**Hand-over after the visit: folding quadcopter frame**

The customer supplies land survey crews, who drive to a site, fly alone and move on. He wants a bare folding frame, sold as a kit. His buyers fit their own motors, propellers, electronics and battery.

**Flight**
- 970 mm between opposite motors, for propellers up to 24 inches (610 mm).
- Up to 40 N of thrust from each rotor and 8 kg at take-off. The bare frame is to stay under 2.8 kg.
- People lean on open arms: 60 N down on a motor's seat must do no harm. An open arm may have no play.

**On the ground**
- Folded, with the propellers off, it goes into a box of 600 x 600 x 550 mm. Folding needs no tools and leaves no loose parts.
- It stands on a 20 degree slope, and takes landings at three times its weight, spread over its feet.
- The battery weighs 3 kg and measures up to 180 x 120 x 90 mm. It is changed by hand and must not slide out in flight. It and whatever carries it stay 240 mm clear of stubble.

**What it must take**
- Motors up to 350 g, with four M3 screws on circles of 25, 30 or 32 mm.
- A speed controller for each motor, 70 x 40 x 20 mm, which needs cooling air.
- Two 12 AWG leads and a signal lead to each motor, with an XT30 plug, out of harm's way.
- Boards with M3 holes on 30.5 and 45 mm squares.
- Two XT90 panel plugs (body 10.3 x 21 mm, screws 32 mm apart) and a square switch that needs a 13 mm cut-out.
- A 200 g satellite receiver, on a flat place 170 mm across with open sky above.

**Conditions:** dry weather, strong sun, dust.

**Business:** 200 frames a year. Works cost should stay below 700 euros, with little spent on tooling.

---

## What 40 N does at the end of an arm

The motors stand 485 mm from the centre. With a hinge at the corner of a centre box, each rotor works on a lever of about 315 mm:

- Flight: 40 N x 0.315 m = 12.6 N m upward.
- Someone leaning: 60 N x 0.315 m = 18.9 N m downward.
- Hard landing: 8 kg x 9.81 x 3 / 4 = 59 N on each of four legs.

The upward moment comes on every flight, so it should go straight into solid metal. The lock should only see the downward one.

## Choices that set the layout

| Question | Chosen | Alternative | Why it loses |
|---|---|---|---|
| Fold direction | Down, on a level hinge | Sideways, on an upright pin | Thrust rocks the arm within the pin's play. On a level hinge thrust closes the play against a stop. |
| Lock | Sprung wedge | Cross pin | 0.1 mm of pin clearance, 16 mm from the pivot, is 2 mm at the motor. |
| Standing | Skids on legs from the box | Feet under the motors | They fold away with the arms, and landings go through the hinges. |
| Sheet, legs and skids | Phenolic laminate | Carbon laminate | Carbon is far stiffer but costs much more. Phenolic also insulates the boards. |
| Arm tubes | Carbon laminate | Phenolic laminate | A phenolic arm gives 6 mm at full thrust and rings near 19 Hz. |
| Cover | Vacuum formed | Injection moulded | A steel mould is hard to pay back at 200 a year. |

The phenolic choice follows from the cost aim, and it has a price in stiffness, given below, which is too high for the arms, so their tubes are carbon. The other pieces can be cut from carbon in the same sizes, should they need it, with no new metal parts.

## A box that works as a beam

Two 2 mm plates stand 40 mm apart, 255 mm across, with cut corners. A hinge block at each corner is screwed to both. The hinge moment becomes a pair of forces in the plates: 40 N x 345 mm / 42 mm = 330 N. Walls of 1.5 mm stand in slots, and sixteen standoffs tie the plates together. One wall has the keyed plug openings and the switch opening.

The boards sit on the bottom plate under a 156 mm hatch. A formed cover closes it. A 212 mm deck for the receiver stands above the cover on four posts.

## Thrust against a land, leaning against a wedge

The arm's socket has a tongue between two ears of the block. Open, the arm rises 6 degrees, and the socket's shoulder meets a land high on each ear. The force there is 12.6 N m / 10.9 mm = 1,160 N, on two lands of about 11 mm²: 53 MPa, which 6061-T6 carries, as it yields at 240 MPa or more. Below the land each ear falls back, so the shoulder swings clear.

Against leaning, a steel lever props the tongue's tail 16 mm behind the pivot: 18.9 N m / 16 mm = 1,180 N. Its foot is an arc of 10 mm radius, centred 0.9 mm off its pin. That makes a wedge of about 5 degrees, which friction keeps shut. A spring drives it in until all play is gone. The rate is about 2.4 N/mm, so 4 mm of compression gives 9.6 N, or about 3 N at the trigger tip before friction. A rising arm pushes the lever aside, and it snaps in at the top. Pushing the red trigger outward frees the arm.

No pivot pin crosses the middle of the hinge. Each ear holds a short trunnion screw, so the motor's leads cross the pivot axis between them. An O-ring on each side takes up side play and brakes the falling arm. Folded, the arm rests on a bar at the foot of the block, still 6 degrees short of plumb, so its weight holds it there.

## Arms and motor seats

The arm is a 26 mm carbon tube with a 1 mm wall. At the socket's mouth, 273 mm from the motor, 60 N gives 16.4 N m / 473 mm³ = 35 MPa. A screw tip keys each end of the tube, so the pieces themselves set the motor's axis square to the hinge.

At about 7 GPa, a phenolic arm would let the motor rise 6 mm at 40 N: 40 x (273³ − 93³) / (3 x 7,000 x 6,146). With 0.45 kg at its end it would ring near 19 Hz, which is low for flight control. Carbon tube of 60 GPa along its length cuts the rise to 0.7 mm, and by itself rings near 56 Hz.

The mount is hollow, about 51 mm wide and 25 mm high inside, and holds the speed controller beneath the rotor. Slots in its sides and floor let air through. Four crossed slots on top take M3 circles from 25 to 44 mm.

## Battery between the legs

A slotted plate slides into two grooved rails on a tray below the box. Two rear hangers stop it, and two sprung ring plungers drop into the rails to hold it. Both rings must be lifted to draw it out. The space is 145 mm wide and 99 mm high under the screw heads.

Six hangers carry the tray. Clamps also tie it to the four struts, which splay 23 degrees to skids 540 mm apart and 540 mm long. In a hard landing a strut bends most at its clamp: 59 N x 110 mm / 215 mm³ = 30 MPa. The skid sees more, as its foam is centred 138 mm beyond the strut: 59 N x 138 mm / 215 mm³ = 38 MPa.

The skids reach so far out because people lean on the motors. Without its battery the frame weighs 2.5 kg and tips at 24.5 N x 270 mm / 73 mm = 91 N. With skids 486 mm apart it would tip at 24.5 N x 243 mm / 100 mm = 59.5 N, just short of the 60 N. With 3 kg in the bay it takes about 199 N.

Leaning also loads a skid harder than landing does. With 60 N on a motor and no battery, the nearer skid carries (24.5 N x 270 mm + 60 N x 613 mm) / 540 mm = 80 N, about 190 mm beyond its strut: 80 N x 190 mm / 215 mm³ = 71 MPa. The 3.2 mm bolt hole at the strut raises that, so the tube's bending strength must be checked with the hole counted.

## How the pieces are made at 200 a year

| Pieces | Material | Process | What it asks of the shape |
|---|---|---|---|
| Plates, walls, deck, tray, battery plate, mount floors | Phenolic laminate, 2 or 1.5 mm | Routed | Flat outlines, rounded inside corners |
| Arms | Carbon laminate tube | Sawn, drilled | Straight, with cross holes only |
| Struts, skids | Phenolic laminate tube | Sawn, drilled | Straight, with cross holes only |
| Hinge blocks, sockets, mounts, leg sockets, tees, clamps, rails, posts, hangers, triggers | Aluminium 6061-T6 | Milled, anodised | Inside corners a little over the cutter's radius |
| Standoffs | Aluminium 6061-T6 | Turned, tapped, anodised | Round bar |
| Lock levers | Stainless steel 420 | Milled, tumbled, blackened | Open slot and pocket |
| Pivot pins | Stainless steel 420 | Turned, broached | Plain end smaller than the thread's core |
| Lock springs | Stainless steel 304 | Coiled | Guided at both ends |
| Cover | ASA | Vacuum formed, trimmed | 3 degrees of draft, soft edges |
| Skid sleeves | Foam | Cut to length | Bore under the tube's size |

Dowels, O-rings, plungers, screws and nuts are bought. Milling from solid avoids casting tools.

## Putting it together, and getting back in

1. Build the four hinges, then screw them, the standoffs and the leg sockets to the bottom plate.
2. Screw the finished tray underneath.
3. Stand the walls in their slots with a band round them, and lower the top plate, with its deck posts, over tabs and triggers.
4. Fit the cover and deck, then legs and skids, then arms and mounts.
5. Slide in the battery plate.

An arm tube comes out after its pinch and key screws. To reach the boards, both deck and cover must come off: twelve screws.

## Against the brief

| Target | Verdict |
|---|---|
| 970 mm; 24 inch propellers | Met: 970 mm, about 70 mm between neighbouring tips |
| 40 N thrust, 8 kg at take-off, 60 N leaning | Strength to be tested, land 53 MPa, arm tube 35 MPa, skid 71 MPa; without its battery the frame tips only at 91 N |
| No play when open | To be tested |
| Under 2.8 kg | Estimated at 2.5 kg; to be weighed |
| Folded box, 600 x 600 x 550 mm | Met: 540 x 578 x 491 mm |
| No tools or loose parts | Met: levers work by hand and stay on their pins; the trigger's force is to be tested |
| 20 degree slope | Met: 29 degrees, even with the centre of mass at deck height |
| Landing at three times weight | To be tested |
| Battery size; change by hand; hold in flight | Size met, 207 x 145 x 99 mm for 180 x 120 x 90 mm; change met, by two rings; hold under vibration to be tested |
| 240 mm ground clearance | Met: 272 mm under the tray clamps |
| Motor, board, plug and switch fits | Met: slots for 25 to 44 mm circles, holes on 30.5 and 45 mm squares, plug openings 10.6 x 21.4 mm with screws 32 mm apart, switch opening 13 mm |
| Controller size; cooling | Size met, about 93 x 51 x 25 mm for 70 x 40 x 20 mm; cooling to be tested |
| Leads protected | Met: inside the arm and hinge, by a way of 10.5 x 13.5 mm; chafing in the fold to be tested |
| Receiver's place, 170 mm | Met: 193 mm clear between screw heads |
| Sun and dust | To be tested; ASA cover, dry hinges |
| 700 euros | Not costed, so every piece must be priced before release; phenolic stock, milling and the formed cover serve it, the carbon arms don't. Tooling is small: only the cover needs a mould |

**Weak spots**

- The hinges and the phenolic box give too, and controller and propeller add to the 0.45 kg, so the carbon arms will ring lower than the 56 Hz of the tube alone. Before anyone flies the frame, a tap test must show that they ring clear of the rotors' turning speed, as 8 kg under poor control can hurt someone. Rotors of 24 inches turn in the same range, so the tubes may need a thicker wall. Carbon arms cost more, which counts against the 700 euros.
- The thin tube could crush at the socket's mouth, so the pinch screws get only 0.6 N m. If it still cracks with 60 N on the motor, its wall must grow.
- The wedge follows the hinge's give under thrust. The trigger may then need about 50 N, an estimate to be tested, unless the mount is lifted as it is pushed. If lifting doesn't ease it, the foot's 0.9 mm offset must be raised.
- The box is vented and not sealed against rain.

design.py (build123d, millimetres) builds the pieces and their assembly, and ends with product, the parts list, where each made piece names the folder of its shop programs. Its other words: bodies: what moves as one, the first standing still; joins: how the copies of a body hold; joints: a tree, each at 0 in the pose drawn; after: joints that move first; holds_by: the pair that keeps a setting, or hand, or load; stops: copies that meet at the end of a range; springs: their two ends; order: each copy with the way it comes from, and how far; show: about six seconds of the product at work; comes_out: pulls right out; carries: the load of its use; yearly: how many are made in a year; spec: the ratings, loads, sizes and flows of such a product; tools: tool points with their payload. Part 1 of 2:

FILE: design.py
"""The skids run along X; the battery draws out toward -X."""
import math

from build123d import *


# Screws and fits
PITCH = {2.5: 0.45, 3: 0.5, 5: 0.8, 6: 0.75}  # M6 has the fine pitch
CLEAR = {2.5: 2.7, 3: 3.2, 5: 5.2}
TAP_DEPTH = {2.5: 5.5, 3: 7}
RUN_OUT = 3  # pitches drilled past a blind thread
BORE_PLAY = 0.1  # a clamp's bore over its tube
LEAD_IN = 0.4
SLIT = 1.2
SAW_D = 32  # the arc in which a slit ends
LUG_W, LUG_OUT, PINCH_OUT, PINCH_SEAT = 10, 6.5, 3.3, 6  # pinch lug: width; its tip and its screw beyond the barrel; spot face
CORNER_S, CORNER_M, CORNER_L, CORNER_XL = 1.6, 3.2, 5.2, 7.2  # inside corners, a little over cutters of 3, 6, 10 and 14

# Centre box
PLATE_T, THIN_T = 2, 1.5
BOX_HALF, BOX_Z, BOX_INSIDE = 127.5, 395, 40
FLOOR_Z = BOX_Z + PLATE_T
CEILING_Z = FLOOR_Z + BOX_INSIDE
TOP_Z = CEILING_Z + PLATE_T
TOP_CORNER, BOTTOM_CORNER = 165, 161  # the cut corners, from the centre
WALL_AT, WALL_L = 124.75, 203.8
TAB_L, TAB_H, TAB_PITCH, TAB_PLAY, TAB_LEAD_IN = 20, 1.9, 80, 0.2, 0.5
TAB_SLOT = (TAB_L + 2 * (THIN_T + 2 * TAB_PLAY), THIN_T + TAB_PLAY)
PLUG_AT, PLUG_SIZE, PLUG_BEVEL, PLUG_SCREWS = (-33, 11.5), (10.6, 21.4), 2.5, 32  # for XT90 panel plugs, whose body is 10.3 x 21
SWITCH_AT, SWITCH_SIZE = 65.5, 13
HATCH_HALF, HATCH_FLAT = 78, 48
OVAL_AT, OVAL_SIZE = (91, 18), (24, 14)
AIR_AT, AIR_SIZE = 54, (70, 20)  # openings round the boards
BOARD_SQUARES = (30.5, 45)  # the standard M3 patterns of flight controllers and power boards
SPARE_HOLE_AT = 116
STANDOFF_D, STANDOFF_AT = 5.5, (108, 55)
STANDOFF_TAP = 8

# Cover and deck
COVER_HALF, COVER_FLAT, COVER_EAVES, COVER_H = 88.5, 54.5, 22.5, 35
COVER_DRAFT, COVER_ROOF, COVER_EDGE, COVER_FOOT = 3, 18, 4, 2
COVER_RIM, COVER_EAR = 4, 5
COVER_T = 1.25  # what forming leaves of a 1.5 sheet
DECK_D, DECK_POST_AT, DECK_POST_L = 212, 99, 48
DECK_Z = TOP_Z + DECK_POST_L
POST_W, POST_T, POST_SLOT, POST_END, POST_BAR, POST_SCREWS = 13, 5, 8, 8.5, 4, 8

# Fold hinge; its sizes run from the pivot, X outward
PIVOT_R, PIVOT_Z, DIHEDRAL, FOLD = 170.5, 412.5, 6, 90
PIVOT_HEAD, PIVOT_DOME = (8, 2.2), 1.5
PIVOT_D, PIVOT_PLAY, PIVOT_M, PIVOT_RELIEF, PIVOT_HEX = 5, 0.03, 6, 1.3, (2.5, 1.8)  # a stub in each ear, so that the leads cross the axis
BLOCK_W, BLOCK_GAP, BLOCK_BACK = 31, 19, -54.5
BLOCK_LOW, BLOCK_HIGH = FLOOR_Z - PIVOT_Z, CEILING_Z - PIVOT_Z
BLOCK_SCREW_Y, BLOCK_TOP_SCREWS = 12.5, (-11.5, -31, -50.5)
BLOCK_FOOT_SCREWS = (-14.5, -50.5)
SHOULDER, EAR_LOW, EAR_HIGH, EAR_T = 9, 7, 15.5, (BLOCK_W - BLOCK_GAP) / 2
LAND_LOW, EAR_RELIEF = 9, 0.6  # the open arm stops on a land high on each ear; below it the ear falls back, so the shoulder swings clear
STOP_BAR_T = 3  # joins the cheeks at their foot, and stops the folded arm
FORK_FLARE_X, FORK_FLARE = 5.5, 13  # where the fork's lead-in begins, and its angle
BRIDGE_X, BRIDGE_LOW, WINDOW_X, WINDOW_Z, WINDOW_TOP = (-36, -25), 5.5, (-47, -19), (-11, 10), 21
TONGUE_PLAY, PIVOT_LEAD_IN = 0.3, 0.3
TONGUE_W = BLOCK_GAP - TONGUE_PLAY
TONGUE_R, TONGUE_TOP, TONGUE_RAMP = 7, 15, (-7, 2.5)
TAIL_X, TAIL_LOW, LEDGE_Z = -18, 2, 10.5  # the tongue's tail, whose top the lever props
WAY_W, WAY_Z, WAY_BEVEL = 10.5, (-7, 6.5), 0.8  # for two 12 AWG leads, a signal lead and an XT30 plug
PIVOT_L = (BLOCK_W - WAY_W - TONGUE_PLAY) / 2  # its end stays inside the tongue's cheek
FRICTION_RING, RING_GROOVE = (7, 2), (7.2, 2.6, 1.4)  # O-ring: bore, cord; its groove: bore, width, depth
RISE = 4  # of the tube's axis over the pivot
SOCKET_END, SOCKET_LUG_L = 45, 11
SOCKET_SEAT = 15  # the solid shoulder reaches past the stop bar, so the folded arm doesn't strike on the seat's thin wall

# Lock lever; its sizes run from its own pin. The faces and holes that set the lock are held to 0.05, and its wedge takes up 0.2 either way
CAM_X, CAM_R, CAM_OFFSET, CAM_LEAD = -16, 10, 0.9, 13  # where it bears on the tail; its radius; its centre behind the pin; degrees of it past that line
LEVER_T, LEVER_BACK, LEVER_FRONT, LEVER_TOP = TONGUE_W, -4.6, 3.7, 3.4
LEVER_SWING, LEVER_TAKE_UP = 27, 15  # degrees to free the arm, and in hand for tolerance and wear
DOWEL_D, DOWEL_L, DOWEL_PLAY, DOWEL_PRESS = 4, 30, 0.03, 0.03  # it slips in as far as the far cheek
TRIGGER = [(0.4, 15.7, 10), (-5.4, 22.4, 1.2), (-7.4, 20.6, 1.2), (-3.1, 14.7, 8)]
TRIGGER_T, TRIGGER_SLOT, TRIGGER_SLOT_AT = 7, (12.5, 8), 152.3
TRIGGER_FOOT, TRIGGER_HEEL, TRIGGER_PLAY = 3, (-7.2, 5), 0.1  # its foot stands in a slot of the lever, on the same pin
SPRING_D, SPRING_WIRE, SPRING_COILS, SPRING_FREE, SPRING_L = 4, 0.6, 12, 18, 14
SPRING_X, SPRING_Z, SPRING_SEAT, SPRING_ROOM = -2.5, -6.1, 4.5, (8, 6, 0.8)  # its end in the lever; the room where it bows: diameter, depth, rise

# Arm and motor mount; the mount's sizes run from the motor's axis
ARM_D, BARREL_D = 26, 29
ARM_WALL = 1
BARREL_R = BARREL_D / 2
MOTOR_AT = 318  # along the arm, from the pivot
MOUNT_W, MOUNT_X, MOUNT_NECK = 54, (-53, 51), -61
MOUNT_WALL, MOUNT_ROOF, MOUNT_CORNER, NECK_WALL = 1.6, 2, 12, 4
MOUNT_MID = sum(MOUNT_X) / 2
MOUNT_LOW = THIN_T - BARREL_R
COLLAR_END, COLLAR_WAIST, COLLAR_BLEND = -93, -72.5, 2
COLLAR_LUG_OUT, COLLAR_SCREW_Y, COLLAR_SCREWS, COLLAR_SPOT = 5.5, 17.2, (-89, -76.5), 5
COLLAR_SEAT, COLLAR_CABLE_D = -60, 22
MOTOR_RELIEF, MOTOR_CIRCLES = 16, (25, 44)  # the slots take the standard M3 circles of 25, 30 and 32
LIGHT_OUTLINE = [(25, 7, 6), (25, -7, 6), (40, -21, 2.6), (46, 0, 20), (40, 21, 2.6)]  # the window at each side of the motor
VENT_SIZE, VENT_PITCH, VENT_Z = (87, 3.2), 6.2, 0.5
FLOOR_SCREWS, FLOOR_HOLE, FLOOR_BACK = (97, 47), 14, -58.5
FLOOR_SLOT, FLOOR_SLOT_PITCH, FLOOR_SPARES = (32, 3.2), (58, 10), (22, 20)
ARM_L = MOTOR_AT + COLLAR_SEAT - SOCKET_SEAT
KEY_AT, KEY_ANGLE, KEY_HOLE, KEY_L = 6.5, 45, 3.1, 4  # a screw's tip keys each end of the tube: from that end, round from below
KEY_PAD, KEY_PAD_R = (6.5, 9), ARM_D / 2 - ARM_WALL + KEY_L  # the pad under its head leaves the tip flush with the tube's bore
SOCKET_PAD_X, COLLAR_PAD_X = SOCKET_SEAT + KEY_AT - KEY_PAD[1] / 2, COLLAR_SEAT - KEY_AT - KEY_PAD[1] / 2  # where each pad begins
SOCKET_SAW_AT = (26, RISE - ARM_D / 2 + 2 - SAW_D / 2)  # where the saw's centre stops
COLLAR_SAW_AT = (-79, ARM_D / 2 - 3 + SAW_D / 2)

# Landing gear
LEG_D, LEG_WALL, SLEEVE_R = 18, 1, 11
SPLAY, STRUT_X, STRUT_L = 23, 53, 385
SKID_Y, SKID_L = 270, 540  # far enough out that 60 N on a motor doesn't tip the frame without its battery
FOAM_D, FOAM_L = 38, 158
FOAM_STRETCH = 2  # its free bore under the skid
SKID_Z = FOAM_D / 2
LEG_Y = SKID_Y - (BOX_Z - SKID_Z) * math.tan(math.radians(SPLAY))  # where a strut's axis meets the box
TEE_L, TEE_R, TEE_BODY, TEE_H, TEE_FLATS = 23, 11, 16, 41, 20.5
TEE_SEAT = 17
TEE_BOLT_Z = 34
FLANGE_T, FLANGE_EAR, FLANGE_FRONT, FLANGE_SCREWS = 3, 4.5, (9, 16.5), [(-15.5, 0), (0, -16), (15.5, 0)]
BOSS_R, BOSS_Y, BOSS_L = 11.5, 2.3, 8
LEG_SOCKET_L, LEG_LUG_L = 30, 11
LEG_SAW_AT = (LEG_D / 2 - 2 + SAW_D / 2, 24)  # where the saw's centre stops
LEG_SEAT = (BOX_Z - SKID_Z) / math.cos(math.radians(SPLAY)) - TEE_SEAT - STRUT_L

# Battery bay
TRAY_SIZE, TRAY_CORNER, TRAY_TOP = (222, 282), 22, 285
TRAY_Z = TRAY_TOP - THIN_T
CLAMP_H, CLAMP_W, CLAMP_EAR, CLAMP_GAP = 11, 34, 7.5, 1
CLAMP_TAB, CLAMP_TAB_T, CLAMP_STEP, CLAMP_SCREWS = (17, 31), 5, 14, (9, -25.5)
CAP_H, CAP_T, CAP_SCREWS = 9, 3, 28
CLAMP_Z = TRAY_Z - CLAMP_H / 2
CLAMP_Y = SKID_Y - (CLAMP_Z - SKID_Z) * math.tan(math.radians(SPLAY))
RAIL_L, RAIL_W, RAIL_H, RAIL_Y = 144, 8, 12, 76.5
GROOVE_Z, GROOVE_H, SLIDE_PLAY = 6, 2.3, 0.3
FLARE_L, FLARE_TOP = 9, 10.5  # the groove's mouths
NOSE_H, NOSE_RAMP, NOSE_TIP = 3, 3.8, 0.3  # each rail runs on to the tray's edges, where it lifts and catches a plunger
SIDE_HANGER_AT, REAR_HANGER_AT = (54, 77), (99, 29)
SIDE_HANGER_T = 7  # they stand closer than the plate is wide, so it goes in by the grooves only
REAR_HANGER_L = BOX_Z - TRAY_TOP
SIDE_HANGER_L = REAR_HANGER_L - RAIL_H
SLIDE_Z, SLIDE_HALF, SLIDE_EAR, SLIDE_TRAVEL = TRAY_TOP + GROOVE_Z, 74.5, (14, 85), 170
SLIDE_X = (-TRAY_SIZE[0] / 2, REAR_HANGER_AT[0] - POST_T / 2)
STRAP_SLOT, STRAP_PITCH, STRAP_AT, STRAP_HOLE_X = (22, 3.2), (41, 16.5), (-25, 41.75), 83
PLUNGER_AT, PLUNGER_M = (-104, 77), 5
PLUNGER_PIN, PLUNGER_OUT, PLUNGER_HOLE, PLUNGER_TRAVEL = 3, 3, 3.5, 4
PLUNGER_THREAD, PLUNGER_AF, PLUNGER_HEX, PLUNGER_NECK, PLUNGER_HEAD = 4.5, 8, 4, 6.5, (5, 6)
RING_D, RING_WIRE = 16.5, 1.6

DOWN = (Align.CENTER, Align.CENTER, Align.MAX)
UP = (Align.CENTER, Align.CENTER, Align.MIN)
SIDE = Plane.XZ  # sketches of side profiles: X right, Z up
BARREL_PLANE = Plane((0, 0, 0), x_dir=(-1, 0, 0), z_dir=(0, math.sin(math.radians(SPLAY)), -math.cos(math.radians(SPLAY))))  # Z down the strut, Y outward
ACROSS_BARREL = Plane((0, 0, 0), x_dir=BARREL_PLANE.y_dir, z_dir=BARREL_PLANE.x_dir)  # X outward, Y down the strut
FLIP = Rot(180, 0, 0)


def turned(point, angle):
    """A point of a sketch, turned about the origin; a corner radius after it is kept."""
    c, s = math.cos(math.radians(angle)), math.sin(math.radians(angle))
    return (point[0] * c - point[1] * s, point[0] * s + point[1] * c, *point[2:])


def pairs(x, y):
    return [(i * x, j * y) for i in (-1, 1) for j in (-1, 1)]


# Where things stand
LEVER_AT = turned((CAM_X + CAM_OFFSET, LEDGE_Z + CAM_R), DIHEDRAL)
SPRING_PLACE = Pos(LEVER_AT[0] + SPRING_X - SPRING_L, 0, LEVER_AT[1] + SPRING_Z) * Rot(0, 90, 0)
CHEEKS = [Rot(s * 90, 0, 0) for s in (-1, 1)]
QUARTERS = [Rot(0, 0, a) for a in (0, 90, 180, 270)]
CORNERS = [Rot(0, 0, a) for a in (45, 135, 225, 315)]
HINGES = [corner * Pos(PIVOT_R, 0, PIVOT_Z) for corner in CORNERS]
ARMS = [hinge * Rot(0, -DIHEDRAL, 0) for hinge in HINGES]
LEVERS = [hinge * Pos(LEVER_AT[0], 0, LEVER_AT[1]) for hinge in HINGES]
MOUNTS = [arm * Pos(MOTOR_AT, 0, RISE) for arm in ARMS]
SIDES = [Rot(0, 0, a) for a in (0, 180)]
LEGS = [side * Pos(x, 0, 0) for side in SIDES for x in (-STRUT_X, STRUT_X)]
LEG_SOCKETS = [leg * Pos(0, LEG_Y, BOX_Z) for leg in LEGS]
CLAMPS = [leg * Pos(0, CLAMP_Y, CLAMP_Z) for leg in LEGS]
CAPS = [clamp * Rot(SPLAY, 0, 0) for clamp in CLAMPS]
TEES = [leg * Pos(0, SKID_Y, SKID_Z) * Rot(SPLAY, 0, 0) for leg in LEGS]
SKIDS = [side * Pos(0, SKID_Y, SKID_Z) * Rot(SPLAY, 0, 0) * Rot(0, 90, 0) for side in SIDES]
DECK_POSTS = [quarter * Pos(0, DECK_POST_AT) for quarter in QUARTERS]
SIDE_HANGERS = [Pos(*p) for p in pairs(*SIDE_HANGER_AT)]
REAR_HANGERS = [Pos(REAR_HANGER_AT[0], s * REAR_HANGER_AT[1]) * Rot(0, 0, 90) for s in (-1, 1)]
PLUNGERS = [(PLUNGER_AT[0], s * PLUNGER_AT[1]) for s in (-1, 1)]


def plan(places, points):
    """The points of each place, seen from above."""
    return [tuple((place * Pos(*p)).position)[:2] for place in places for p in points]


POST_HOLES = [(-POST_SCREWS / 2, 0), (POST_SCREWS / 2, 0)]
BLOCK_TOP_HOLES = [(x, s * BLOCK_SCREW_Y) for x in BLOCK_TOP_SCREWS for s in (-1, 1)]
BLOCK_FOOT_HOLES = [(x, s * BLOCK_SCREW_Y) for x in BLOCK_FOOT_SCREWS for s in (-1, 1)]
COLLAR_HOLES = [(x, s * COLLAR_SCREW_Y) for x in COLLAR_SCREWS for s in (-1, 1)]
FLOOR_HOLES = [(MOUNT_MID + x, y) for x, y in pairs(FLOOR_SCREWS[0] / 2, FLOOR_SCREWS[1] / 2)]
CLAMP_HOLES = [(s * CLAMP_SCREWS[0] / 2, CLAMP_SCREWS[1]) for s in (-1, 1)]
COVER_HOLES = plan(LEG_SOCKETS, FLANGE_SCREWS[1:2])
LEG_HOLES = plan(LEG_SOCKETS, FLANGE_SCREWS[::2])
END_HOLES = pairs(*STANDOFF_AT)
STANDOFFS = COVER_HOLES + LEG_HOLES + END_HOLES
TOP_HOLES = plan(HINGES, BLOCK_TOP_HOLES) + LEG_HOLES + END_HOLES
FOOT_HOLES = plan(HINGES, BLOCK_FOOT_HOLES) + END_HOLES
DECK_HOLES = plan(DECK_POSTS, POST_HOLES)
RAIL_HOLES, STOP_HOLES = plan(SIDE_HANGERS, POST_HOLES), plan(REAR_HANGERS, POST_HOLES)
TRAY_HOLES = plan(CLAMPS, CLAMP_HOLES)

# The seat of each pinch or key screw's head, in its piece; the screw points to -Z of it
SOCKET_PINCH = Pos(SOCKET_END - SOCKET_LUG_L / 2, LUG_W / 2, RISE - BARREL_R - PINCH_OUT) * Rot(-90, 0, 0)
LEG_PINCH = BARREL_PLANE.location * Pos(-LUG_W / 2, SLEEVE_R + PINCH_OUT, LEG_SOCKET_L - LEG_LUG_L / 2) * Rot(0, -90, 0)
CAP_SEATS = [Pos(s * CAP_SCREWS / 2, CLAMP_GAP / 2 + CAP_T, 0) * Rot(-90, 0, 0) for s in (-1, 1)]
TEE_BOLTS = [Pos(0, TEE_FLATS / 2, z) * Rot(-90, 0, 0) for z in (0, TEE_BOLT_Z)]
KEY_SEAT = Rot(180 + KEY_ANGLE, 0, 0) * Pos(0, 0, KEY_PAD_R)
SOCKET_KEY, COLLAR_KEY = Pos(SOCKET_SEAT + KEY_AT, 0, RISE) * KEY_SEAT, Pos(COLLAR_SEAT - KEY_AT, 0, 0) * KEY_SEAT
COLLAR_PINCHES = [Pos(x, y, LUG_W / 2) for x, y in COLLAR_HOLES]


# Features that many pieces share
def outline(points):
    """A polygon; a third number rounds that corner."""
    with BuildSketch(mode=Mode.PRIVATE) as shape:
        with BuildLine():
            Polyline(*[p[:2] for p in points], close=True)
        make_face()
        for x, y, *radius in points:
            if radius and radius[0]:
                fillet(shape.vertices().sort_by_distance((x, y, 0))[0], radius[0])
    return Sketch([f if f.normal_at().Z > 0 else -f for f in shape.sketch.faces()])


def mirrored(half):
    """An outline that is symmetric about X, from its upper half."""
    return outline(half + [(x, -y, *r) for x, y, *r in half[::-1]])


def octagon(half, flat, radius=0):
    return outline([turned((half, s * flat, radius), a) for a in (0, 90, 180, 270) for s in (-1, 1)])


def holes(d, points):
    with BuildSketch(mode=Mode.PRIVATE) as pattern:
        with Locations(*points):
            Circle(d / 2)
    return pattern.sketch


def lugged_ring(r, angles, out=LUG_OUT):
    """A barrel's section with a pinch lug toward each angle."""
    with BuildSketch(mode=Mode.PRIVATE) as ring:
        Circle(r)
        for angle in angles:
            with Locations(Rot(0, 0, angle) * Pos((r + out) / 2, 0)):
                RectangleRounded(r + out, LUG_W, 1)
        for angle in angles:
            for s in (-1, 1):
                root = turned((math.sqrt(r**2 - (LUG_W / 2) ** 2), s * LUG_W / 2), angle)
                fillet(ring.vertices().sort_by_distance((*root, 0))[0], CORNER_L)
    return ring.sketch


def padded(ring, blend):
    """A barrel's section with the pad of its key screw blended in."""
    with BuildSketch(mode=Mode.PRIVATE) as section:
        add(ring)
        with Locations(Rot(0, 0, KEY_ANGLE - 90)):
            Rectangle(KEY_PAD_R, KEY_PAD[0], align=(Align.MIN, Align.CENTER))
        offset(amount=blend)
        offset(amount=-blend)
    return section.sketch


def sink(d, depth):
    """A round hole from each active place downward."""
    Cylinder(d / 2, depth, align=DOWN, mode=Mode.SUBTRACT)


def tapped(m, depth=None):
    """A blind thread, and its tap drill below it."""
    depth = depth or TAP_DEPTH[m]
    sink(m, depth)
    sink(m - PITCH[m], depth + RUN_OUT * PITCH[m])


def lead_in(d, size=LEAD_IN):
    Cone(d / 2, d / 2 + size, size, align=DOWN, mode=Mode.SUBTRACT)


def tube_seat(d, depth):
    sink(d + BORE_PLAY, depth)
    lead_in(d + BORE_PLAY)


def pinch_hole(m, width=LUG_W, seat=PINCH_SEAT):
    """Spot face, clearance as far as the slit, and thread beyond it."""
    Cylinder(seat / 2, CORNER_L, align=UP, mode=Mode.SUBTRACT)
    sink(CLEAR[m], width / 2)
    sink(m, width + CORNER_L)


def box_plate_outline(corner):
    with BuildSketch(mode=Mode.PRIVATE) as plate:
        add(octagon(BOX_HALF, corner * math.sqrt(2) - BOX_HALF, 1.5))
        with PolarLocations(WALL_AT, 4):
            with GridLocations(0, TAB_PITCH, 1, 3):
                SlotOverall(*TAB_SLOT, rotation=90, mode=Mode.SUBTRACT)
    return plate.sketch


def make_top_plate():
    with BuildPart() as plate:
        extrude(box_plate_outline(TOP_CORNER), PLATE_T)
        chamfer([edge for slot in plate.faces().sort_by(Axis.Z)[0].inner_wires() for edge in slot.edges()], TAB_LEAD_IN)
        with BuildSketch():
            add(octagon(HATCH_HALF, HATCH_FLAT, 6))
            add(holes(CLEAR[3], TOP_HOLES + COVER_HOLES))
            add(holes(CLEAR[2.5], DECK_HOLES))
            with PolarLocations(SPARE_HOLE_AT, 4):
                Circle(CLEAR[3] / 2)
            with PolarLocations(TRIGGER_SLOT_AT, 4, start_angle=45):
                RectangleRounded(*TRIGGER_SLOT, CORNER_S)
        extrude(amount=PLATE_T, mode=Mode.SUBTRACT)
    return plate.part


def make_bottom_plate():
    with BuildPart() as plate:
        extrude(box_plate_outline(BOTTOM_CORNER), PLATE_T)
        with BuildSketch():
            add(holes(CLEAR[3], FOOT_HOLES + LEG_HOLES + COVER_HOLES))
            add(holes(CLEAR[2.5], RAIL_HOLES + STOP_HOLES))
            for square in BOARD_SQUARES:
                add(holes(CLEAR[3], pairs(square / 2, square / 2)))
            with Locations(*[(-OVAL_AT[0], s * OVAL_AT[1]) for s in (-1, 1)]):
                SlotOverall(*OVAL_SIZE, rotation=90)  # battery leads
            with PolarLocations(AIR_AT, 4):
                SlotOverall(*AIR_SIZE, rotation=90)
        extrude(amount=PLATE_T, mode=Mode.SUBTRACT)
    return plate.part


def wall_outline():
    low, high = BOX_INSIDE / 2, BOX_INSIDE / 2 + TAB_H
    root = (THIN_T + TAB_PLAY) / 2
    tab = [(TAB_L / 2, low, root), (TAB_L / 2, high, 0.5), (-TAB_L / 2, high, 0.5), (-TAB_L / 2, low, root)]
    edge = [(WALL_L / 2, low), *[(k * TAB_PITCH + x, y, r) for k in (1, 0, -1) for x, y, r in tab], (-WALL_L / 2, low)]
    return outline(edge + [turned(p, 180) for p in edge])


def make_side_wall():
    with BuildPart() as wall:
        extrude(wall_outline(), THIN_T)
    return wall.part


def make_connector_wall():
    x, y = PLUG_SIZE[0] / 2, PLUG_SIZE[1] / 2
    side = [(x, -y, 1), (x, y - PLUG_BEVEL, 1), (x - PLUG_BEVEL, y, 1)]  # the keyed outline of an XT90 panel plug
    with BuildPart() as wall:
        extrude(wall_outline(), THIN_T)
        with BuildSketch():
            with Locations(*[(x, 0) for x in PLUG_AT]):
                add(outline(side + [(-x, y, r) for x, y, r in side[::-1]]))
                with GridLocations(0, PLUG_SCREWS, 1, 2):
                    Circle(CLEAR[2.5] / 2)
            with Locations((SWITCH_AT, 0)):
                RectangleRounded(SWITCH_SIZE, SWITCH_SIZE, 1)
        extrude(amount=THIN_T, mode=Mode.SUBTRACT)
    return wall.part


def make_standoff():
    with BuildPart() as standoff:
        Cylinder(STANDOFF_D / 2, BOX_INSIDE, align=UP)
        with Locations(Pos(0, 0, BOX_INSIDE), FLIP):
            tapped(3, STANDOFF_TAP)
    return standoff.part


# Cover and deck
def cover_form(inset):
    """The cover's face on its sheet, or with its wall as inset the tool under it."""
    roof, draft = math.radians(COVER_ROOF), math.radians(COVER_DRAFT)
    eaves = COVER_HALF - COVER_EAVES * math.tan(draft)
    ridge = [(eaves + 10, COVER_EAVES - 10 * math.tan(roof)), (eaves - (COVER_H - COVER_EAVES) / math.tan(roof), COVER_H)]
    with BuildPart(mode=Mode.PRIVATE) as form:
        extrude(octagon(COVER_HALF - inset, COVER_FLAT - inset * math.tan(math.pi / 8)), COVER_H - inset, taper=COVER_DRAFT)
        for plane in (Plane.XZ, Plane.YZ):
            gable = [(s * x, z - inset / math.cos(roof)) for s in (1, -1) for x, z in [(eaves + 10, -10), *ridge][::s]]
            extrude(plane * outline(gable), 2 * COVER_HALF, both=True, mode=Mode.INTERSECT)
        fillet([e for e in form.edges() if e.center().Z > 1], COVER_EDGE - inset)
        with Locations((0, 0, COVER_T - inset)):
            Box(2.5 * COVER_HALF, 2.5 * COVER_HALF, 10, align=DOWN)
        sheet = form.faces().filter_by(Axis.Z).filter_by(lambda f: f.inner_wires())[0]
        fillet(sheet.inner_wires()[0].edges(), COVER_FOOT + inset)
    return form.part


def cover_rim():
    x, y = map(abs, COVER_HOLES[0])
    half, flat = COVER_HALF + COVER_RIM, COVER_FLAT + COVER_RIM / 2
    quarter = [(half, flat, 6), (x + 2 * COVER_EAR, half + flat - x - 2 * COVER_EAR, 6), (x + COVER_EAR, y + COVER_EAR, 4), (x - COVER_EAR, y + COVER_EAR, 4), (x - 2.5 * COVER_EAR, half, 6)]
    return mirrored(quarter + [(-x, y, r) for x, y, r in quarter[::-1]])


def make_cover():
    with BuildPart() as cover:
        add(cover_form(0))
        add(cover_form(COVER_T), mode=Mode.SUBTRACT)
        extrude(cover_rim(), COVER_H + 1, mode=Mode.INTERSECT)
        extrude(holes(CLEAR[3] + 0.3, COVER_HOLES), COVER_FOOT, mode=Mode.SUBTRACT)
    return cover.part


def make_deck():
    with BuildPart() as deck:
        Cylinder(DECK_D / 2, THIN_T, align=UP)
        extrude(holes(CLEAR[2.5], DECK_HOLES), THIN_T, mode=Mode.SUBTRACT)
    return deck.part


def slotted_post(length, slots, thickness=POST_T):
    slot = (length - 2 * POST_END - (slots - 1) * POST_BAR) / slots
    with BuildPart() as post:
        Box(POST_W, thickness, length, align=UP)
        with BuildSketch(SIDE):
            with Locations((0, length / 2)):
                with GridLocations(0, slot + POST_BAR, 1, slots):
                    RectangleRounded(POST_SLOT, slot, CORNER_M)
        extrude(amount=thickness, both=True, mode=Mode.SUBTRACT)
        with Locations(Pos(0, 0, length), FLIP):
            with Locations(*POST_HOLES):
                tapped(2.5)
    return post.part


def make_deck_post():
    return slotted_post(DECK_POST_L, 1)


def make_side_hanger():
    return slotted_post(SIDE_HANGER_L, 2, SIDE_HANGER_T)


def make_rear_hanger():
    return slotted_post(REAR_HANGER_L, 2)


# Fold hinge
def block_profile():
    """The land on the ears' front stops the open arm; the face below the ears stops the folded one."""
    c, s = math.cos(math.radians(DIHEDRAL)), math.sin(math.radians(DIHEDRAL))
    front, stop = TOP_CORNER - PIVOT_R, RISE - BARREL_R
    ear = [(stop, -EAR_LOW, CORNER_M), (SHOULDER - EAR_RELIEF, -EAR_LOW, EAR_LOW), (SHOULDER, LAND_LOW), (SHOULDER, EAR_HIGH, 2)]
    return outline([(BLOCK_BACK, BLOCK_LOW), ((stop - BLOCK_LOW * s) / c, BLOCK_LOW), *[turned(p, DIHEDRAL) for p in ear],
                    (front, (EAR_HIGH + front * s) / c, CORNER_M), (front, BLOCK_HIGH), (BLOCK_BACK, BLOCK_HIGH)])


def rounded_box(xs, ys, radius):
    return outline([(xs[0], ys[0], radius), (xs[1], ys[0], radius), (xs[1], ys[1], radius), (xs[0], ys[1], radius)])


GAP_Y = (-BLOCK_GAP / 2, BLOCK_GAP / 2)
FORK_FLARE_LINE = [(FORK_FLARE_X, BLOCK_GAP / 2), (FORK_FLARE_X + EAR_T, BLOCK_GAP / 2 + EAR_T * math.tan(math.radians(FORK_FLARE)))]


def block_window():
    """The leads pass under the round belly of the bridge, clear of the lever."""
    (back, front), (low, high) = WINDOW_X, WINDOW_Z
    return outline([(back, low, CORNER_L), (front, low, CORNER_L), (front, high, CORNER_L), (BRIDGE_X[0], BRIDGE_LOW, 3), (BRIDGE_X[0], WINDOW_TOP, CORNER_L), (back, WINDOW_TOP, CORNER_L)])


def block_pockets():
    """Each pocket's outline, lying on its floor; it is open along the outline's normal."""
    behind = BLOCK_BACK - 2 * CORNER_L
    return {
        "ears": Plane.YZ.offset(BRIDGE_X[1]) * rounded_box(GAP_Y, (BLOCK_LOW + STOP_BAR_T, BLOCK_HIGH + 2 * CORNER_L), CORNER_L),
        "tunnel": Plane.XY * FLIP * rounded_box((behind, WINDOW_X[1]), GAP_Y, CORNER_L),
        "back": Plane.XY.offset(-1) * rounded_box((behind, BRIDGE_X[0] - 1), GAP_Y, CORNER_L)}


def make_hinge_block():
    room, depth, rise = SPRING_ROOM
    with BuildPart() as block:
        extrude(SIDE * block_profile(), BLOCK_W / 2, both=True)
        extrude(SIDE * block_window(), BLOCK_W, both=True, mode=Mode.SUBTRACT)
        for pocket in block_pockets().values():
            extrude(pocket, BOX_INSIDE, mode=Mode.SUBTRACT)
        extrude(mirrored(FORK_FLARE_LINE), BLOCK_HIGH, both=True, mode=Mode.SUBTRACT)
        with Locations(SPRING_PLACE):
            Cylinder(SPRING_SEAT / 2, SPRING_L, align=UP, mode=Mode.SUBTRACT)
        with Locations(Pos(BRIDGE_X[1], 0, SPRING_PLACE.position.Z + rise) * Rot(0, 90, 0)):
            sink(room, depth)
        with Locations(CHEEKS[0] * Pos(0, 0, BLOCK_W / 2)):
            sink(PIVOT_M, BLOCK_W)
        with Locations(Pos(LEVER_AT[0], BLOCK_W / 2, LEVER_AT[1]) * CHEEKS[0]):
            sink(DOWEL_D - DOWEL_PRESS, BLOCK_W)
            sink(DOWEL_D + DOWEL_PLAY, BLOCK_W / 2)
            lead_in(DOWEL_D + DOWEL_PLAY)
        with Locations(*[(x, y, BLOCK_HIGH) for x, y in BLOCK_TOP_HOLES], *[Pos(x, y, BLOCK_LOW) * FLIP for x, y in BLOCK_FOOT_HOLES]):
            tapped(3)
    return block.part


def tongue_profile():
    return outline([(SHOULDER, -TONGUE_R), (SHOULDER, TONGUE_TOP), (TONGUE_RAMP[1], TONGUE_TOP, 2), (TONGUE_RAMP[0], LEDGE_Z, CORNER_L),
                    (TAIL_X, LEDGE_Z, 0.3), (TAIL_X, TAIL_LOW, 2), (-TONGUE_R / 2, -TONGUE_R, TONGUE_R)])


def lead_way(low=WAY_Z[0]):
    """The way for the motor's leads, seen along the arm."""
    with BuildSketch(mode=Mode.PRIVATE) as way:
        with Locations((0, (low + WAY_Z[1]) / 2)):
            SlotOverall(WAY_Z[1] - low, WAY_W, rotation=90)
    return way.sketch


def make_arm_socket():
    axis = Pos(0, RISE)
    mouth = Plane.YZ.offset(SOCKET_END) * axis
    bore, width, depth = RING_GROOVE
    with BuildPart() as socket:
        extrude(SIDE * tongue_profile(), TONGUE_W / 2, both=True)
        with Locations(mouth):
            Cylinder(BARREL_R, SOCKET_END - SHOULDER, align=DOWN)
        extrude(Plane(mouth) * lugged_ring(BARREL_R, [-90]), -SOCKET_LUG_L)
        extrude(Plane.YZ.offset(SOCKET_PAD_X) * axis * padded(holes(BARREL_D, [(0, 0)]), CORNER_XL), SOCKET_END - SOCKET_LUG_L - SOCKET_PAD_X)
        with Locations(mouth):
            tube_seat(ARM_D, SOCKET_END - SOCKET_SEAT)
        extrude(Plane.YZ.offset(SHOULDER) * lead_way(-TONGUE_R - WAY_W), TAIL_X - SHOULDER, mode=Mode.SUBTRACT)  # the tongue is a channel, open below
        extrude(Plane.YZ.offset(SHOULDER) * lead_way(), SOCKET_SEAT - SHOULDER, mode=Mode.SUBTRACT)
        seat = socket.faces().filter_by(Axis.X).filter_by_position(Axis.X, SOCKET_SEAT - 0.1, SOCKET_SEAT + 0.1)[0]
        chamfer(seat.inner_wires()[0].edges(), WAY_BEVEL)
        with Locations(*[cheek * Pos(0, 0, TONGUE_W / 2) for cheek in CHEEKS]):
            sink(bore + 2 * width, depth)
            Cylinder(bore / 2, depth, align=DOWN)
            sink(PIVOT_D, TONGUE_W / 2)
            lead_in(PIVOT_D, PIVOT_LEAD_IN)
        with BuildSketch(SIDE):
            with Locations((SOCKET_SAW_AT[0] + SAW_D / 2, SOCKET_SAW_AT[1])):
                SlotCenterToCenter(SAW_D, SAW_D)
        extrude(amount=SLIT / 2, both=True, mode=Mode.SUBTRACT)
        with Locations(SOCKET_PINCH):
            pinch_hole(3)
        with Locations(SOCKET_KEY):
            sink(3, KEY_L)
    return socket.part


def make_pivot_pin():
    """A trunnion screw: its thread holds in the ear, and the tongue's cheek turns on its plain end."""
    (head, high), (flats, deep) = PIVOT_HEAD, PIVOT_HEX
    journal, crest = (PIVOT_D - PIVOT_PLAY) / 2, PIVOT_M / 2
    end = TONGUE_PLAY / 2 - EAR_T
    half = [(0, high), (head / 2, high, PIVOT_DOME), (head / 2, 0), (journal, 0), (journal, -PIVOT_RELIEF), (crest, -PIVOT_RELIEF), (crest, end + crest - journal),
            (journal, end), (journal, LEAD_IN - PIVOT_L), (journal - LEAD_IN, -PIVOT_L), (0, -PIVOT_L)]
    with BuildPart() as pin:
        revolve(SIDE * outline(half), Axis.Z)
        with BuildSketch(Plane.XY.offset(high)):
            RegularPolygon(flats / 2, 6, major_radius=False)
        extrude(amount=-deep, mode=Mode.SUBTRACT)
        with Locations((0, 0, high)):
            sink(flats, deep + LEAD_IN)  # room for the broach's chips
    return pin.part


def make_friction_ring():
    """It clings to the hub of its groove, and is squeezed by a fifth between the groove's floor and the ear."""
    bore, cord = RING_GROOVE[0], FRICTION_RING[1]
    with BuildPart() as ring:
        Torus((bore + cord) / 2, cord / 2)
    return ring.part


def bridge_at(angle):
    """The bridge's face as the lever meets it, when swung by angle."""
    face = BRIDGE_X[1] - LEVER_AT[0]
    return Rot(0, 0, angle) * rounded_box((face - CAM_R, face), (-2 * CAM_R, BLOCK_HIGH - LEVER_AT[1]), 0)


def trigger_profile():
    """Its heel meets the bridge when the arm is folded and the spring has pushed the lever right over."""
    front, back, foot = TRIGGER[0][0], TRIGGER[-1][0], TRIGGER_FOOT
    with BuildSketch(mode=Mode.PRIVATE) as profile:
        add(outline([(foot, -foot, 0.3), (foot, foot / 2, 2), (front, foot + 1, CORNER_M), *TRIGGER, (back, TRIGGER_HEEL[1] + 2, CORNER_M), TRIGGER_HEEL,
                     (TRIGGER_HEEL[0], foot), (LEVER_BACK, -foot, 0.3)]))
        add(bridge_at(-LEVER_TAKE_UP), mode=Mode.SUBTRACT)
    return profile.sketch


def make_trigger():
    with BuildPart() as trigger:
        extrude(SIDE * trigger_profile(), TRIGGER_T / 2, both=True)
        with Locations(CHEEKS[0] * Pos(0, 0, TRIGGER_T / 2)):
            sink(DOWEL_D + TRIGGER_PLAY, TRIGGER_T)
    return trigger.part


def lever_profile():
    """A prop with an eccentric foot, a wedge of 5 degrees: the spring swings it over the tongue's tail until the arm is tight on its stop, and friction keeps it there."""
    centre = turned((-CAM_OFFSET, 0), DIHEDRAL)
    toe = turned((0, -CAM_R), DIHEDRAL + CAM_LEAD)
    toe = (centre[0] + toe[0], centre[1] + toe[1])
    heel = (LEVER_BACK, centre[1] - math.sqrt(CAM_R**2 - (LEVER_BACK - centre[0]) ** 2))
    with BuildSketch(mode=Mode.PRIVATE) as profile:
        with BuildLine():
            Polyline(toe, (LEVER_FRONT, LEVER_TOP), (LEVER_BACK, LEVER_TOP), heel)
            RadiusArc(heel, toe, -CAM_R)
        make_face()
        fillet(profile.vertices().group_by(Axis.Y)[-1], 3)
        fillet(profile.vertices().sort_by_distance((*toe, 0))[0], 0.3)
        add(bridge_at(LEVER_SWING), mode=Mode.SUBTRACT)
    return profile.sketch


def make_lock_lever():
    with BuildPart() as lever:
        extrude(SIDE * lever_profile(), LEVER_T / 2, both=True)
        with Locations((0, 0, -TRIGGER_FOOT)):
            Box(2 * CAM_R, TRIGGER_T + TRIGGER_PLAY, CAM_R, align=UP, mode=Mode.SUBTRACT)
        with Locations(*[cheek * Pos(0, 0, LEVER_T / 2) for cheek in CHEEKS]):
            sink(DOWEL_D + DOWEL_PLAY, LEVER_T)
            lead_in(DOWEL_D + DOWEL_PLAY, PIVOT_LEAD_IN)
        with Locations(Pos(SPRING_X, 0, SPRING_Z) * Rot(0, 90, 0)):
            sink(SPRING_SEAT, SPRING_L)
    return lever.part


def tube(d, wall, length):
    with BuildPart() as piece:
        with BuildSketch():
            Circle(d / 2)
            Circle(d / 2 - wall, mode=Mode.SUBTRACT)
        extrude(amount=length)
    return piece.part


def make_lock_spring():
    return tube(SPRING_D, SPRING_WIRE, SPRING_L)  # the room that the coils take


# Arm
def make_arm_tube():
    """Both key holes lie on one line, so the motor's axis stands square to the hinge."""
    with BuildPart() as arm:
        add(tube(ARM_D, ARM_WALL, ARM_L))
        with Locations(*[Pos(0, 0, z) * Rot(0, 90, 0) for z in (KEY_AT, ARM_L - KEY_AT)]):
            Cylinder(KEY_HOLE / 2, ARM_D, align=UP, mode=Mode.SUBTRACT)
    return arm.part


def mount_plan():
    lug = BARREL_R + COLLAR_LUG_OUT
    half = [(MOUNT_X[1], MOUNT_W / 2, 1), (MOUNT_X[0], MOUNT_W / 2, 1), (MOUNT_NECK, BARREL_R, CORNER_L), (COLLAR_WAIST + 3.5, BARREL_R, CORNER_L), (COLLAR_WAIST, lug), (COLLAR_END, lug)]
    return mirrored(half)


def mount_pocket():
    side = MOUNT_W / 2 - MOUNT_WALL
    return mirrored([(MOUNT_X[1] - MOUNT_WALL, side, MOUNT_CORNER), (MOUNT_X[0] + 9.5, side, CORNER_L), (MOUNT_NECK + NECK_WALL, ARM_D / 2, CORNER_L)])


def motor_face_openings():
    with BuildSketch(mode=Mode.PRIVATE) as openings:
        Circle(MOTOR_RELIEF / 2)
        with PolarLocations(sum(MOTOR_CIRCLES) / 4, 4, start_angle=45):
            SlotCenterToCenter((MOTOR_CIRCLES[1] - MOTOR_CIRCLES[0]) / 2, CLEAR[3])
        with PolarLocations(0, 2):
            add(outline(LIGHT_OUTLINE))
    return openings.sketch


def mount_vents():
    with BuildSketch(mode=Mode.PRIVATE) as vents:
        with Locations((MOUNT_MID, VENT_Z)):
            with GridLocations(0, VENT_PITCH, 1, 3):
                SlotOverall(*VENT_SIZE)
    return vents.sketch


def collar_section():
    return lugged_ring(BARREL_R, [0, 180], COLLAR_LUG_OUT)


def make_motor_mount():
    mouth = Plane((COLLAR_END, 0, 0), x_dir=(0, 1, 0), z_dir=(-1, 0, 0))
    with BuildPart() as mount:
        extrude(Plane.YZ.offset(COLLAR_PAD_X) * padded(collar_section(), CORNER_L), MOUNT_NECK - COLLAR_PAD_X)
        with Locations((MOUNT_NECK, 0, 0)):
            Box(MOUNT_X[1] - MOUNT_NECK, MOUNT_W, MOUNT_W, align=(Align.MIN, Align.CENTER, Align.CENTER))
        fillet(mount.faces().filter_by(Axis.X).sort_by(Axis.X)[1].inner_wires()[0].edges(), COLLAR_BLEND)
        extrude(Plane.YZ.offset(COLLAR_PAD_X) * collar_section(), COLLAR_END - COLLAR_PAD_X)
        extrude(mount_plan(), BARREL_R, both=True, mode=Mode.INTERSECT)
        with Locations((FLOOR_BACK, 0, MOUNT_LOW)):
            Box(MOUNT_X[1] - FLOOR_BACK, MOUNT_W, THIN_T, align=(Align.MIN, Align.CENTER, Align.MAX), mode=Mode.SUBTRACT)  # rebate for the floor
        extrude(Plane.XY.offset(BARREL_R - MOUNT_ROOF) * mount_pocket(), -BARREL_D, mode=Mode.SUBTRACT)  # room for the speed controller
        extrude(motor_face_openings(), BARREL_R, mode=Mode.SUBTRACT)
        extrude(SIDE * mount_vents(), MOUNT_W, both=True, mode=Mode.SUBTRACT)
        with Locations(mouth):
            tube_seat(ARM_D, COLLAR_SEAT - COLLAR_END)
            sink(COLLAR_CABLE_D, MOUNT_X[0] - COLLAR_END)
        with BuildSketch():
            with Locations(*[(COLLAR_SAW_AT[0] - SAW_D / 2, s * COLLAR_SAW_AT[1]) for s in (-1, 1)]):
                SlotCenterToCenter(SAW_D, SAW_D)
        extrude(amount=SLIT / 2, both=True, mode=Mode.SUBTRACT)
        with Locations(*COLLAR_PINCHES):
            pinch_hole(2.5, seat=COLLAR_SPOT)
        with Locations(COLLAR_KEY):
            sink(3, KEY_L)
        with Locations(*[Pos(x, y, MOUNT_LOW) * FLIP for x, y in FLOOR_HOLES]):
            tapped(2.5)
    return mount.part


def make_mount_floor():
    back = FLOOR_BACK + 0.3
    neck = BARREL_R + (MOUNT_W / 2 - BARREL_R) * (back - MOUNT_NECK) / (MOUNT_X[0] - MOUNT_NECK)
    with BuildPart() as floor:
        with BuildSketch():
            add(mirrored([(MOUNT_X[1], MOUNT_W / 2, 1), (MOUNT_X[0], MOUNT_W / 2, 1), (back, neck, 1)]))
            with Locations((MOUNT_MID, 0)):
                Circle(FLOOR_HOLE / 2, mode=Mode.SUBTRACT)
                with GridLocations(*FLOOR_SLOT_PITCH, 2, 4):
                    SlotOverall(*FLOOR_SLOT, mode=Mode.SUBTRACT)
                with GridLocations(*FLOOR_SPARES, 2, 2):
                    Circle(CLEAR[2.5] / 2, mode=Mode.SUBTRACT)
            add(holes(CLEAR[2.5], FLOOR_HOLES), mode=Mode.SUBTRACT)
        extrude(amount=THIN_T)
    return floor.part


# Landing gear
def flange_outline():
    (x, y), (_, back) = FLANGE_SCREWS[2], FLANGE_SCREWS[1]
    half = [(x + FLANGE_EAR, y - 2, FLANGE_EAR), (x + FLANGE_EAR, y + 2, FLANGE_EAR), (*FLANGE_FRONT, FLANGE_EAR)]
    return outline([(0, back - FLANGE_EAR * math.sqrt(2), FLANGE_EAR), *half, *[(-x, y, r) for x, y, r in half[::-1]]])


def boss_plan():
    return rounded_box((-BOSS_R, BOSS_R), (BOSS_Y - BOSS_R, BOSS_Y + 3 * BOSS_R), BOSS_R - 0.5)


def lug_relief():
    """What is cut from the lug's rib between flange and lug."""
    return ACROSS_BARREL * rounded_box((SLEEVE_R + 0.3, 2.2 * SLEEVE_R), (BOSS_L, LEG_SOCKET_L - LEG_LUG_L), CORNER_M)


def make_leg_socket():
    with BuildPart() as socket:
        extrude(boss_plan(), -LEG_SOCKET_L)
        extrude(flange_outline(), -LEG_SOCKET_L, mode=Mode.INTERSECT)
        extrude(flange_outline(), -FLANGE_T)
        split(bisect_by=BARREL_PLANE.offset(BOSS_L), keep=Keep.BOTTOM)
        extrude(BARREL_PLANE.offset(BOSS_L) * lugged_ring(SLEEVE_R, [90]), LEG_SOCKET_L - BOSS_L)
        extrude(lug_relief(), SLEEVE_R, both=True, mode=Mode.SUBTRACT)
        with Locations(BARREL_PLANE.offset(LEG_SOCKET_L)):
            tube_seat(LEG_D, LEG_SOCKET_L - LEG_SEAT)
        with BuildSketch(ACROSS_BARREL):
            with Locations((LEG_SAW_AT[0], LEG_SAW_AT[1] + SAW_D / 2)):
                SlotCenterToCenter(SAW_D, SAW_D, rotation=90)
        extrude(amount=SLIT / 2, both=True, mode=Mode.SUBTRACT)
        with Locations(LEG_PINCH):
            pinch_hole(3)
        extrude(holes(CLEAR[3], FLANGE_SCREWS), -FLANGE_T, mode=Mode.SUBTRACT)
    return socket.part


def make_strut():
    with BuildPart() as strut:
        add(tube(LEG_D, LEG_WALL, STRUT_L))
        extrude(SIDE * holes(CLEAR[3], [(0, TEE_BOLT_Z - TEE_SEAT)]), LEG_D, both=True, mode=Mode.SUBTRACT)
    return strut.part


def tee_neck():
    with BuildSketch(mode=Mode.PRIVATE) as neck:
        Circle(SLEEVE_R)
        Rectangle(TEE_L, TEE_FLATS, mode=Mode.INTERSECT)  # seats for bolt head and nut
    return neck.sketch


def tee_profile(height):
    with BuildSketch(mode=Mode.PRIVATE) as profile:
        Circle(TEE_R)
        Rectangle(2 * TEE_R, height, align=(Align.CENTER, Align.MIN))
        Rectangle(TEE_FLATS, 2 * TEE_H, mode=Mode.INTERSECT)
    return profile.sketch


def make_tee():
    """Each tube has a through bolt of its own, which pins it and draws the tee's thin flanks on to it."""
    with BuildPart() as tee:
        extrude(Plane.YZ * tee_profile(TEE_BODY), TEE_L / 2, both=True)
        extrude(Plane.XY.offset(TEE_BODY) * tee_neck(), TEE_H - TEE_BODY)
        with Locations((0, 0, TEE_H)):
            tube_seat(LEG_D, TEE_H - TEE_SEAT)
        with Locations(*[Rot(0, s * 90, 0) * Pos(0, 0, TEE_L / 2) for s in (-1, 1)]):
            tube_seat(LEG_D, TEE_L)
        Box(TEE_L, SLIT, TEE_H, align=UP, mode=Mode.SUBTRACT)
        with Locations(*TEE_BOLTS):
            sink(CLEAR[3], TEE_FLATS)
    return tee.part


def make_skid_tube():
    with BuildPart() as skid:
        add(tube(LEG_D, LEG_WALL, SKID_L))
        extrude(SIDE * holes(CLEAR[3], [(0, SKID_L / 2 + s * STRUT_X) for s in (-1, 1)]), LEG_D, both=True, mode=Mode.SUBTRACT)
    return skid.part


def make_foam_sleeve():
    return tube(FOAM_D, (FOAM_D - LEG_D + FOAM_STRETCH) / 2, FOAM_L)


# Battery bay
def make_tray():
    with BuildPart() as tray:
        with BuildSketch():
            RectangleRounded(*TRAY_SIZE, TRAY_CORNER)
            add(holes(CLEAR[2.5], RAIL_HOLES + STOP_HOLES), mode=Mode.SUBTRACT)
            add(holes(CLEAR[3], TRAY_HOLES), mode=Mode.SUBTRACT)
            add(holes(PLUNGER_HOLE, PLUNGERS), mode=Mode.SUBTRACT)  # they drain the rails' catch holes
        extrude(amount=THIN_T)
    return tray.part


def clamp_plan():
    half = [(CLAMP_W / 2, 2), (CLAMP_W / 2, -CLAMP_EAR, 1), (CLAMP_TAB[0] / 2, -CLAMP_EAR, CORNER_M), (CLAMP_TAB[0] / 2, -CLAMP_TAB[1], 3)]
    return outline(half + [(-x, y, *r) for x, y, *r in half[::-1]])

def make_tray_clamp():
    """The saddle: its tab lies level under the tray, its seat leans with the strut."""
    with BuildPart() as clamp:
        extrude(clamp_plan(), CLAMP_H / 2, both=True)
        with Locations((0, -CLAMP_STEP, CLAMP_H / 2 - CLAMP_TAB_T)):
            Box(CLAMP_W, CLAMP_TAB[1], CLAMP_H, align=(Align.CENTER, Align.MAX, Align.MAX), mode=Mode.SUBTRACT)
        with Locations(Rot(SPLAY, 0, 0)):
            Cylinder((LEG_D + BORE_PLAY) / 2, 3 * CLAMP_H, mode=Mode.SUBTRACT)
            with Locations((0, -CLAMP_GAP / 2)):
                Box(CLAMP_W, CLAMP_W, 3 * CLAMP_H, align=(Align.CENTER, Align.MIN, Align.CENTER), mode=Mode.SUBTRACT)
            with Locations(*CAP_SEATS):
                sink(2.5, 2 * CLAMP_EAR)
        extrude(holes(3, CLAMP_HOLES), CLAMP_H, both=True, mode=Mode.SUBTRACT)
    return clamp.part


def cap_profile():
    with BuildSketch(mode=Mode.PRIVATE) as cap:
        Circle(SLEEVE_R)
        Rectangle(CLAMP_W, CLAMP_GAP + 2 * CAP_T)
        fillet(cap.vertices().filter_by_position(Axis.X, -SLEEVE_R, SLEEVE_R), CORNER_S)
        Circle((LEG_D + BORE_PLAY) / 2, mode=Mode.SUBTRACT)
        split(bisect_by=Plane.ZX.offset(CLAMP_GAP / 2))
    return cap.sketch


def make_clamp_cap():
    with BuildPart() as cap:
        extrude(cap_profile(), CAP_H / 2, both=True)
        with Locations(*CAP_SEATS):
            sink(CLEAR[2.5], CAP_T)
    return cap.part


RAIL_SCREWS = [(s * SIDE_HANGER_AT[0] + x, SIDE_HANGER_AT[1] - RAIL_Y) for s in (-1, 1) for x, _ in POST_HOLES]
RAIL_CATCHES = [(s * PLUNGER_AT[0], PLUNGER_AT[1] - RAIL_Y) for s in (-1, 1)]
GROOVE_Y = SLIDE_HALF + SLIDE_PLAY - RAIL_Y


def both_ends(half):
    """An outline that is symmetric about Y, from its right half."""
    return outline(half + [(-x, y, *r) for x, y, *r in half[::-1]])


def rail_profile():
    tip = TRAY_SIZE[0] / 2
    return both_ends([(tip, 0), (tip, NOSE_TIP), (tip - NOSE_RAMP, NOSE_H), (RAIL_L / 2, NOSE_H, CORNER_M), (RAIL_L / 2, RAIL_H, 0.5)])


def rail_groove():
    """Each mouth opens down to the nose, so a plate that is pushed along the noses climbs into it."""
    end, throat = RAIL_L / 2, RAIL_L / 2 - FLARE_L
    return both_ends([(throat, GROOVE_Z), (end, NOSE_H), (end + CORNER_L, NOSE_H, 1), (end + CORNER_L, FLARE_TOP, 1), (end, FLARE_TOP), (throat, GROOVE_Z + GROOVE_H)])


def make_rail():
    with BuildPart() as rail:
        extrude(SIDE * rail_profile(), RAIL_W / 2, both=True)
        extrude(SIDE.offset(-GROOVE_Y) * rail_groove(), RAIL_W, mode=Mode.SUBTRACT)
        extrude(holes(CLEAR[2.5], RAIL_SCREWS), RAIL_H, mode=Mode.SUBTRACT)
        extrude(holes(PLUNGER_HOLE, RAIL_CATCHES), RAIL_H, mode=Mode.SUBTRACT)
    return rail.part


def make_battery_plate():
    ear = SLIDE_X[0] + SLIDE_EAR[0]
    half = [(SLIDE_X[1], SLIDE_HALF, 4), (ear + SLIDE_EAR[1] - SLIDE_HALF, SLIDE_HALF, 6), (ear, SLIDE_EAR[1], 6), (SLIDE_X[0], SLIDE_EAR[1], 6)]
    with BuildPart() as plate:
        with BuildSketch():
            add(mirrored(half))
            with Locations(*[(STRAP_AT[0], s * STRAP_AT[1]) for s in (-1, 1)]):
                with GridLocations(*STRAP_PITCH, 4, 4):
                    SlotOverall(*STRAP_SLOT, mode=Mode.SUBTRACT)  # for straps of 20
            with Locations(*[(STRAP_HOLE_X, s * STRAP_AT[1]) for s in (-1, 1)]):
                with GridLocations(0, STRAP_PITCH[1], 1, 4):
                    SlotOverall(STRAP_SLOT[0] / 2, STRAP_SLOT[1], mode=Mode.SUBTRACT)
            add(holes(CLEAR[PLUNGER_M], PLUNGERS), mode=Mode.SUBTRACT)
        extrude(amount=PLATE_T)
    return plate.part


# Bought parts
def make_plunger_body():
    with BuildPart() as body:
        Cylinder(PLUNGER_M / 2, PLUNGER_THREAD, align=DOWN)
        Cylinder(PLUNGER_HEAD[0] / 2 + 0.5, PLUNGER_NECK, align=UP)
        with BuildSketch():
            RegularPolygon(PLUNGER_AF / 2, 6, major_radius=False)
        extrude(amount=PLUNGER_HEX)
        Cylinder(PLUNGER_PIN / 2 + 0.03, 4 * PLUNGER_THREAD, mode=Mode.SUBTRACT)
    return body.part


def make_plunger_pin():
    with BuildPart() as pin:
        with Locations((0, 0, PLUNGER_NECK)):
            Cylinder(PLUNGER_PIN / 2, PLUNGER_NECK + PLUNGER_THREAD + PLUNGER_OUT, align=DOWN)
            Cylinder(PLUNGER_HEAD[0] / 2, PLUNGER_HEAD[1], align=UP)
        chamfer(pin.edges().group_by(Axis.Z)[0], LEAD_IN)
        with Locations((0, 0, PLUNGER_NECK + PLUNGER_HEAD[1] - 2 + (RING_D - RING_WIRE) / 2)):
            Torus((RING_D - RING_WIRE) / 2, RING_WIRE / 2, rotation=(0, 90, 0))
    return pin.part


def cap_screw(m, length):
    """ISO 4762."""
    head, key = {2.5: (4.5, 2), 3: (5.5, 2.5)}[m]
    with BuildPart() as screw:
        Cylinder(head / 2, m, align=UP)
        chamfer(screw.edges().group_by(Axis.Z)[-1], 0.25)
        Cylinder(m / 2, length, align=DOWN)
        with BuildSketch(Plane.XY.offset(m)):
            RegularPolygon(key / 2, 6, major_radius=False)
        extrude(amount=-m / 2, mode=Mode.SUBTRACT)
    return screw.part


def make_key_screw():
    """ISO 7380 M3."""
    with BuildPart() as screw:
        with BuildSketch(SIDE):
            with BuildLine():
                Polyline((1.2, 1.65), (0, 1.65), (0, -KEY_L), (1.5, -KEY_L), (1.5, 0), (2.85, 0), (2.85, 0.25))
                RadiusArc((2.85, 0.25), (1.2, 1.65), -3.2)
            make_face()
        revolve(axis=Axis.Z)
        with BuildSketch(Plane.XY.offset(1.65)):
            RegularPolygon(1, 6, major_radius=False)
        extrude(amount=-1.1, mode=Mode.SUBTRACT)
    return screw.part


def hex_nut(m, flats, height, collar=0):
    with BuildPart() as nut:
        with BuildSketch():
            RegularPolygon(flats / 2, 6, major_radius=False)
        extrude(amount=height)
        Cylinder(flats / 2 - 0.2, height + collar, align=UP)
        Cylinder(m / 2, height + collar, align=UP, mode=Mode.SUBTRACT)
    return nut.part


def make_dowel():
    """ISO 8734."""
    with BuildPart() as dowel:
        Cylinder(DOWEL_D / 2, DOWEL_L, align=UP)
        chamfer(dowel.edges().filter_by(GeomType.CIRCLE), 0.3)
    return dowel.part


if __name__ == "__main__":
    m25x6, m25x10, m25x18 = (cap_screw(2.5, length) for length in (6, 10, 18))
    m3x6, m3x8, m3x10, m3x25 = (cap_screw(3, length) for length in (6, 8, 10, 25))
    side_wall, standoff, deck_post, side_hanger, rear_hanger = make_side_wall(), make_standoff(), make_deck_post(), make_side_hanger(), make_rear_hanger()
    block, socket, pivot, lever, spring, dowel = make_hinge_block(), make_arm_socket(), make_pivot_pin(), make_lock_lever(), make_lock_spring(), make_dowel()
    trigger, arm_tube, mount, mount_floor = make_trigger(), make_arm_tube(), make_motor_mount(), make_mount_floor()
    leg_socket, strut, tee, skid, foam = make_leg_socket(), make_strut(), make_tee(), make_skid_tube(), make_foam_sleeve()
    clamp, cap, rail, plunger_body, plunger_pin = make_tray_clamp(), make_clamp_cap(), make_rail(), make_plunger_body(), make_plunger_pin()
    key_screw, friction_ring = make_key_screw(), make_friction_ring()
    lock_nut, thin_nut = hex_nut(3, 5.5, 2.4, 1.6), hex_nut(PLUNGER_M, 8, 2.5)
    wall = Pos(0, THIN_T / 2 - WALL_AT, FLOOR_Z + BOX_INSIDE / 2) * Rot(90, 0, 0)
    assembly = Compound(children=[
        Pos(0, 0, BOX_Z) * make_bottom_plate(),  # Bottom plate-1
        Pos(0, 0, CEILING_Z) * make_top_plate(),  # Top plate-1
        *[quarter * wall * side_wall for quarter in QUARTERS[:3]],  # Side wall
        QUARTERS[3] * wall * make_connector_wall(),  # Connector wall-1
        *[Pos(*p, FLOOR_Z) * standoff for p in STANDOFFS],  # Standoff
        *[Pos(*p, TOP_Z) * m3x8 for p in TOP_HOLES],  # Top screw
        *[Pos(*p, BOX_Z) * FLIP * m3x8 for p in FOOT_HOLES],  # Bottom screw
        Pos(0, 0, TOP_Z) * make_cover(),  # Cover-1
        *[Pos(*p, TOP_Z + COVER_T) * m3x8 for p in COVER_HOLES],  # Cover screw
        *[place * Pos(0, 0, TOP_Z) * deck_post for place in DECK_POSTS],  # Deck post
        *[Pos(*p, CEILING_Z) * FLIP * m25x6 for p in DECK_HOLES],  # Post screw
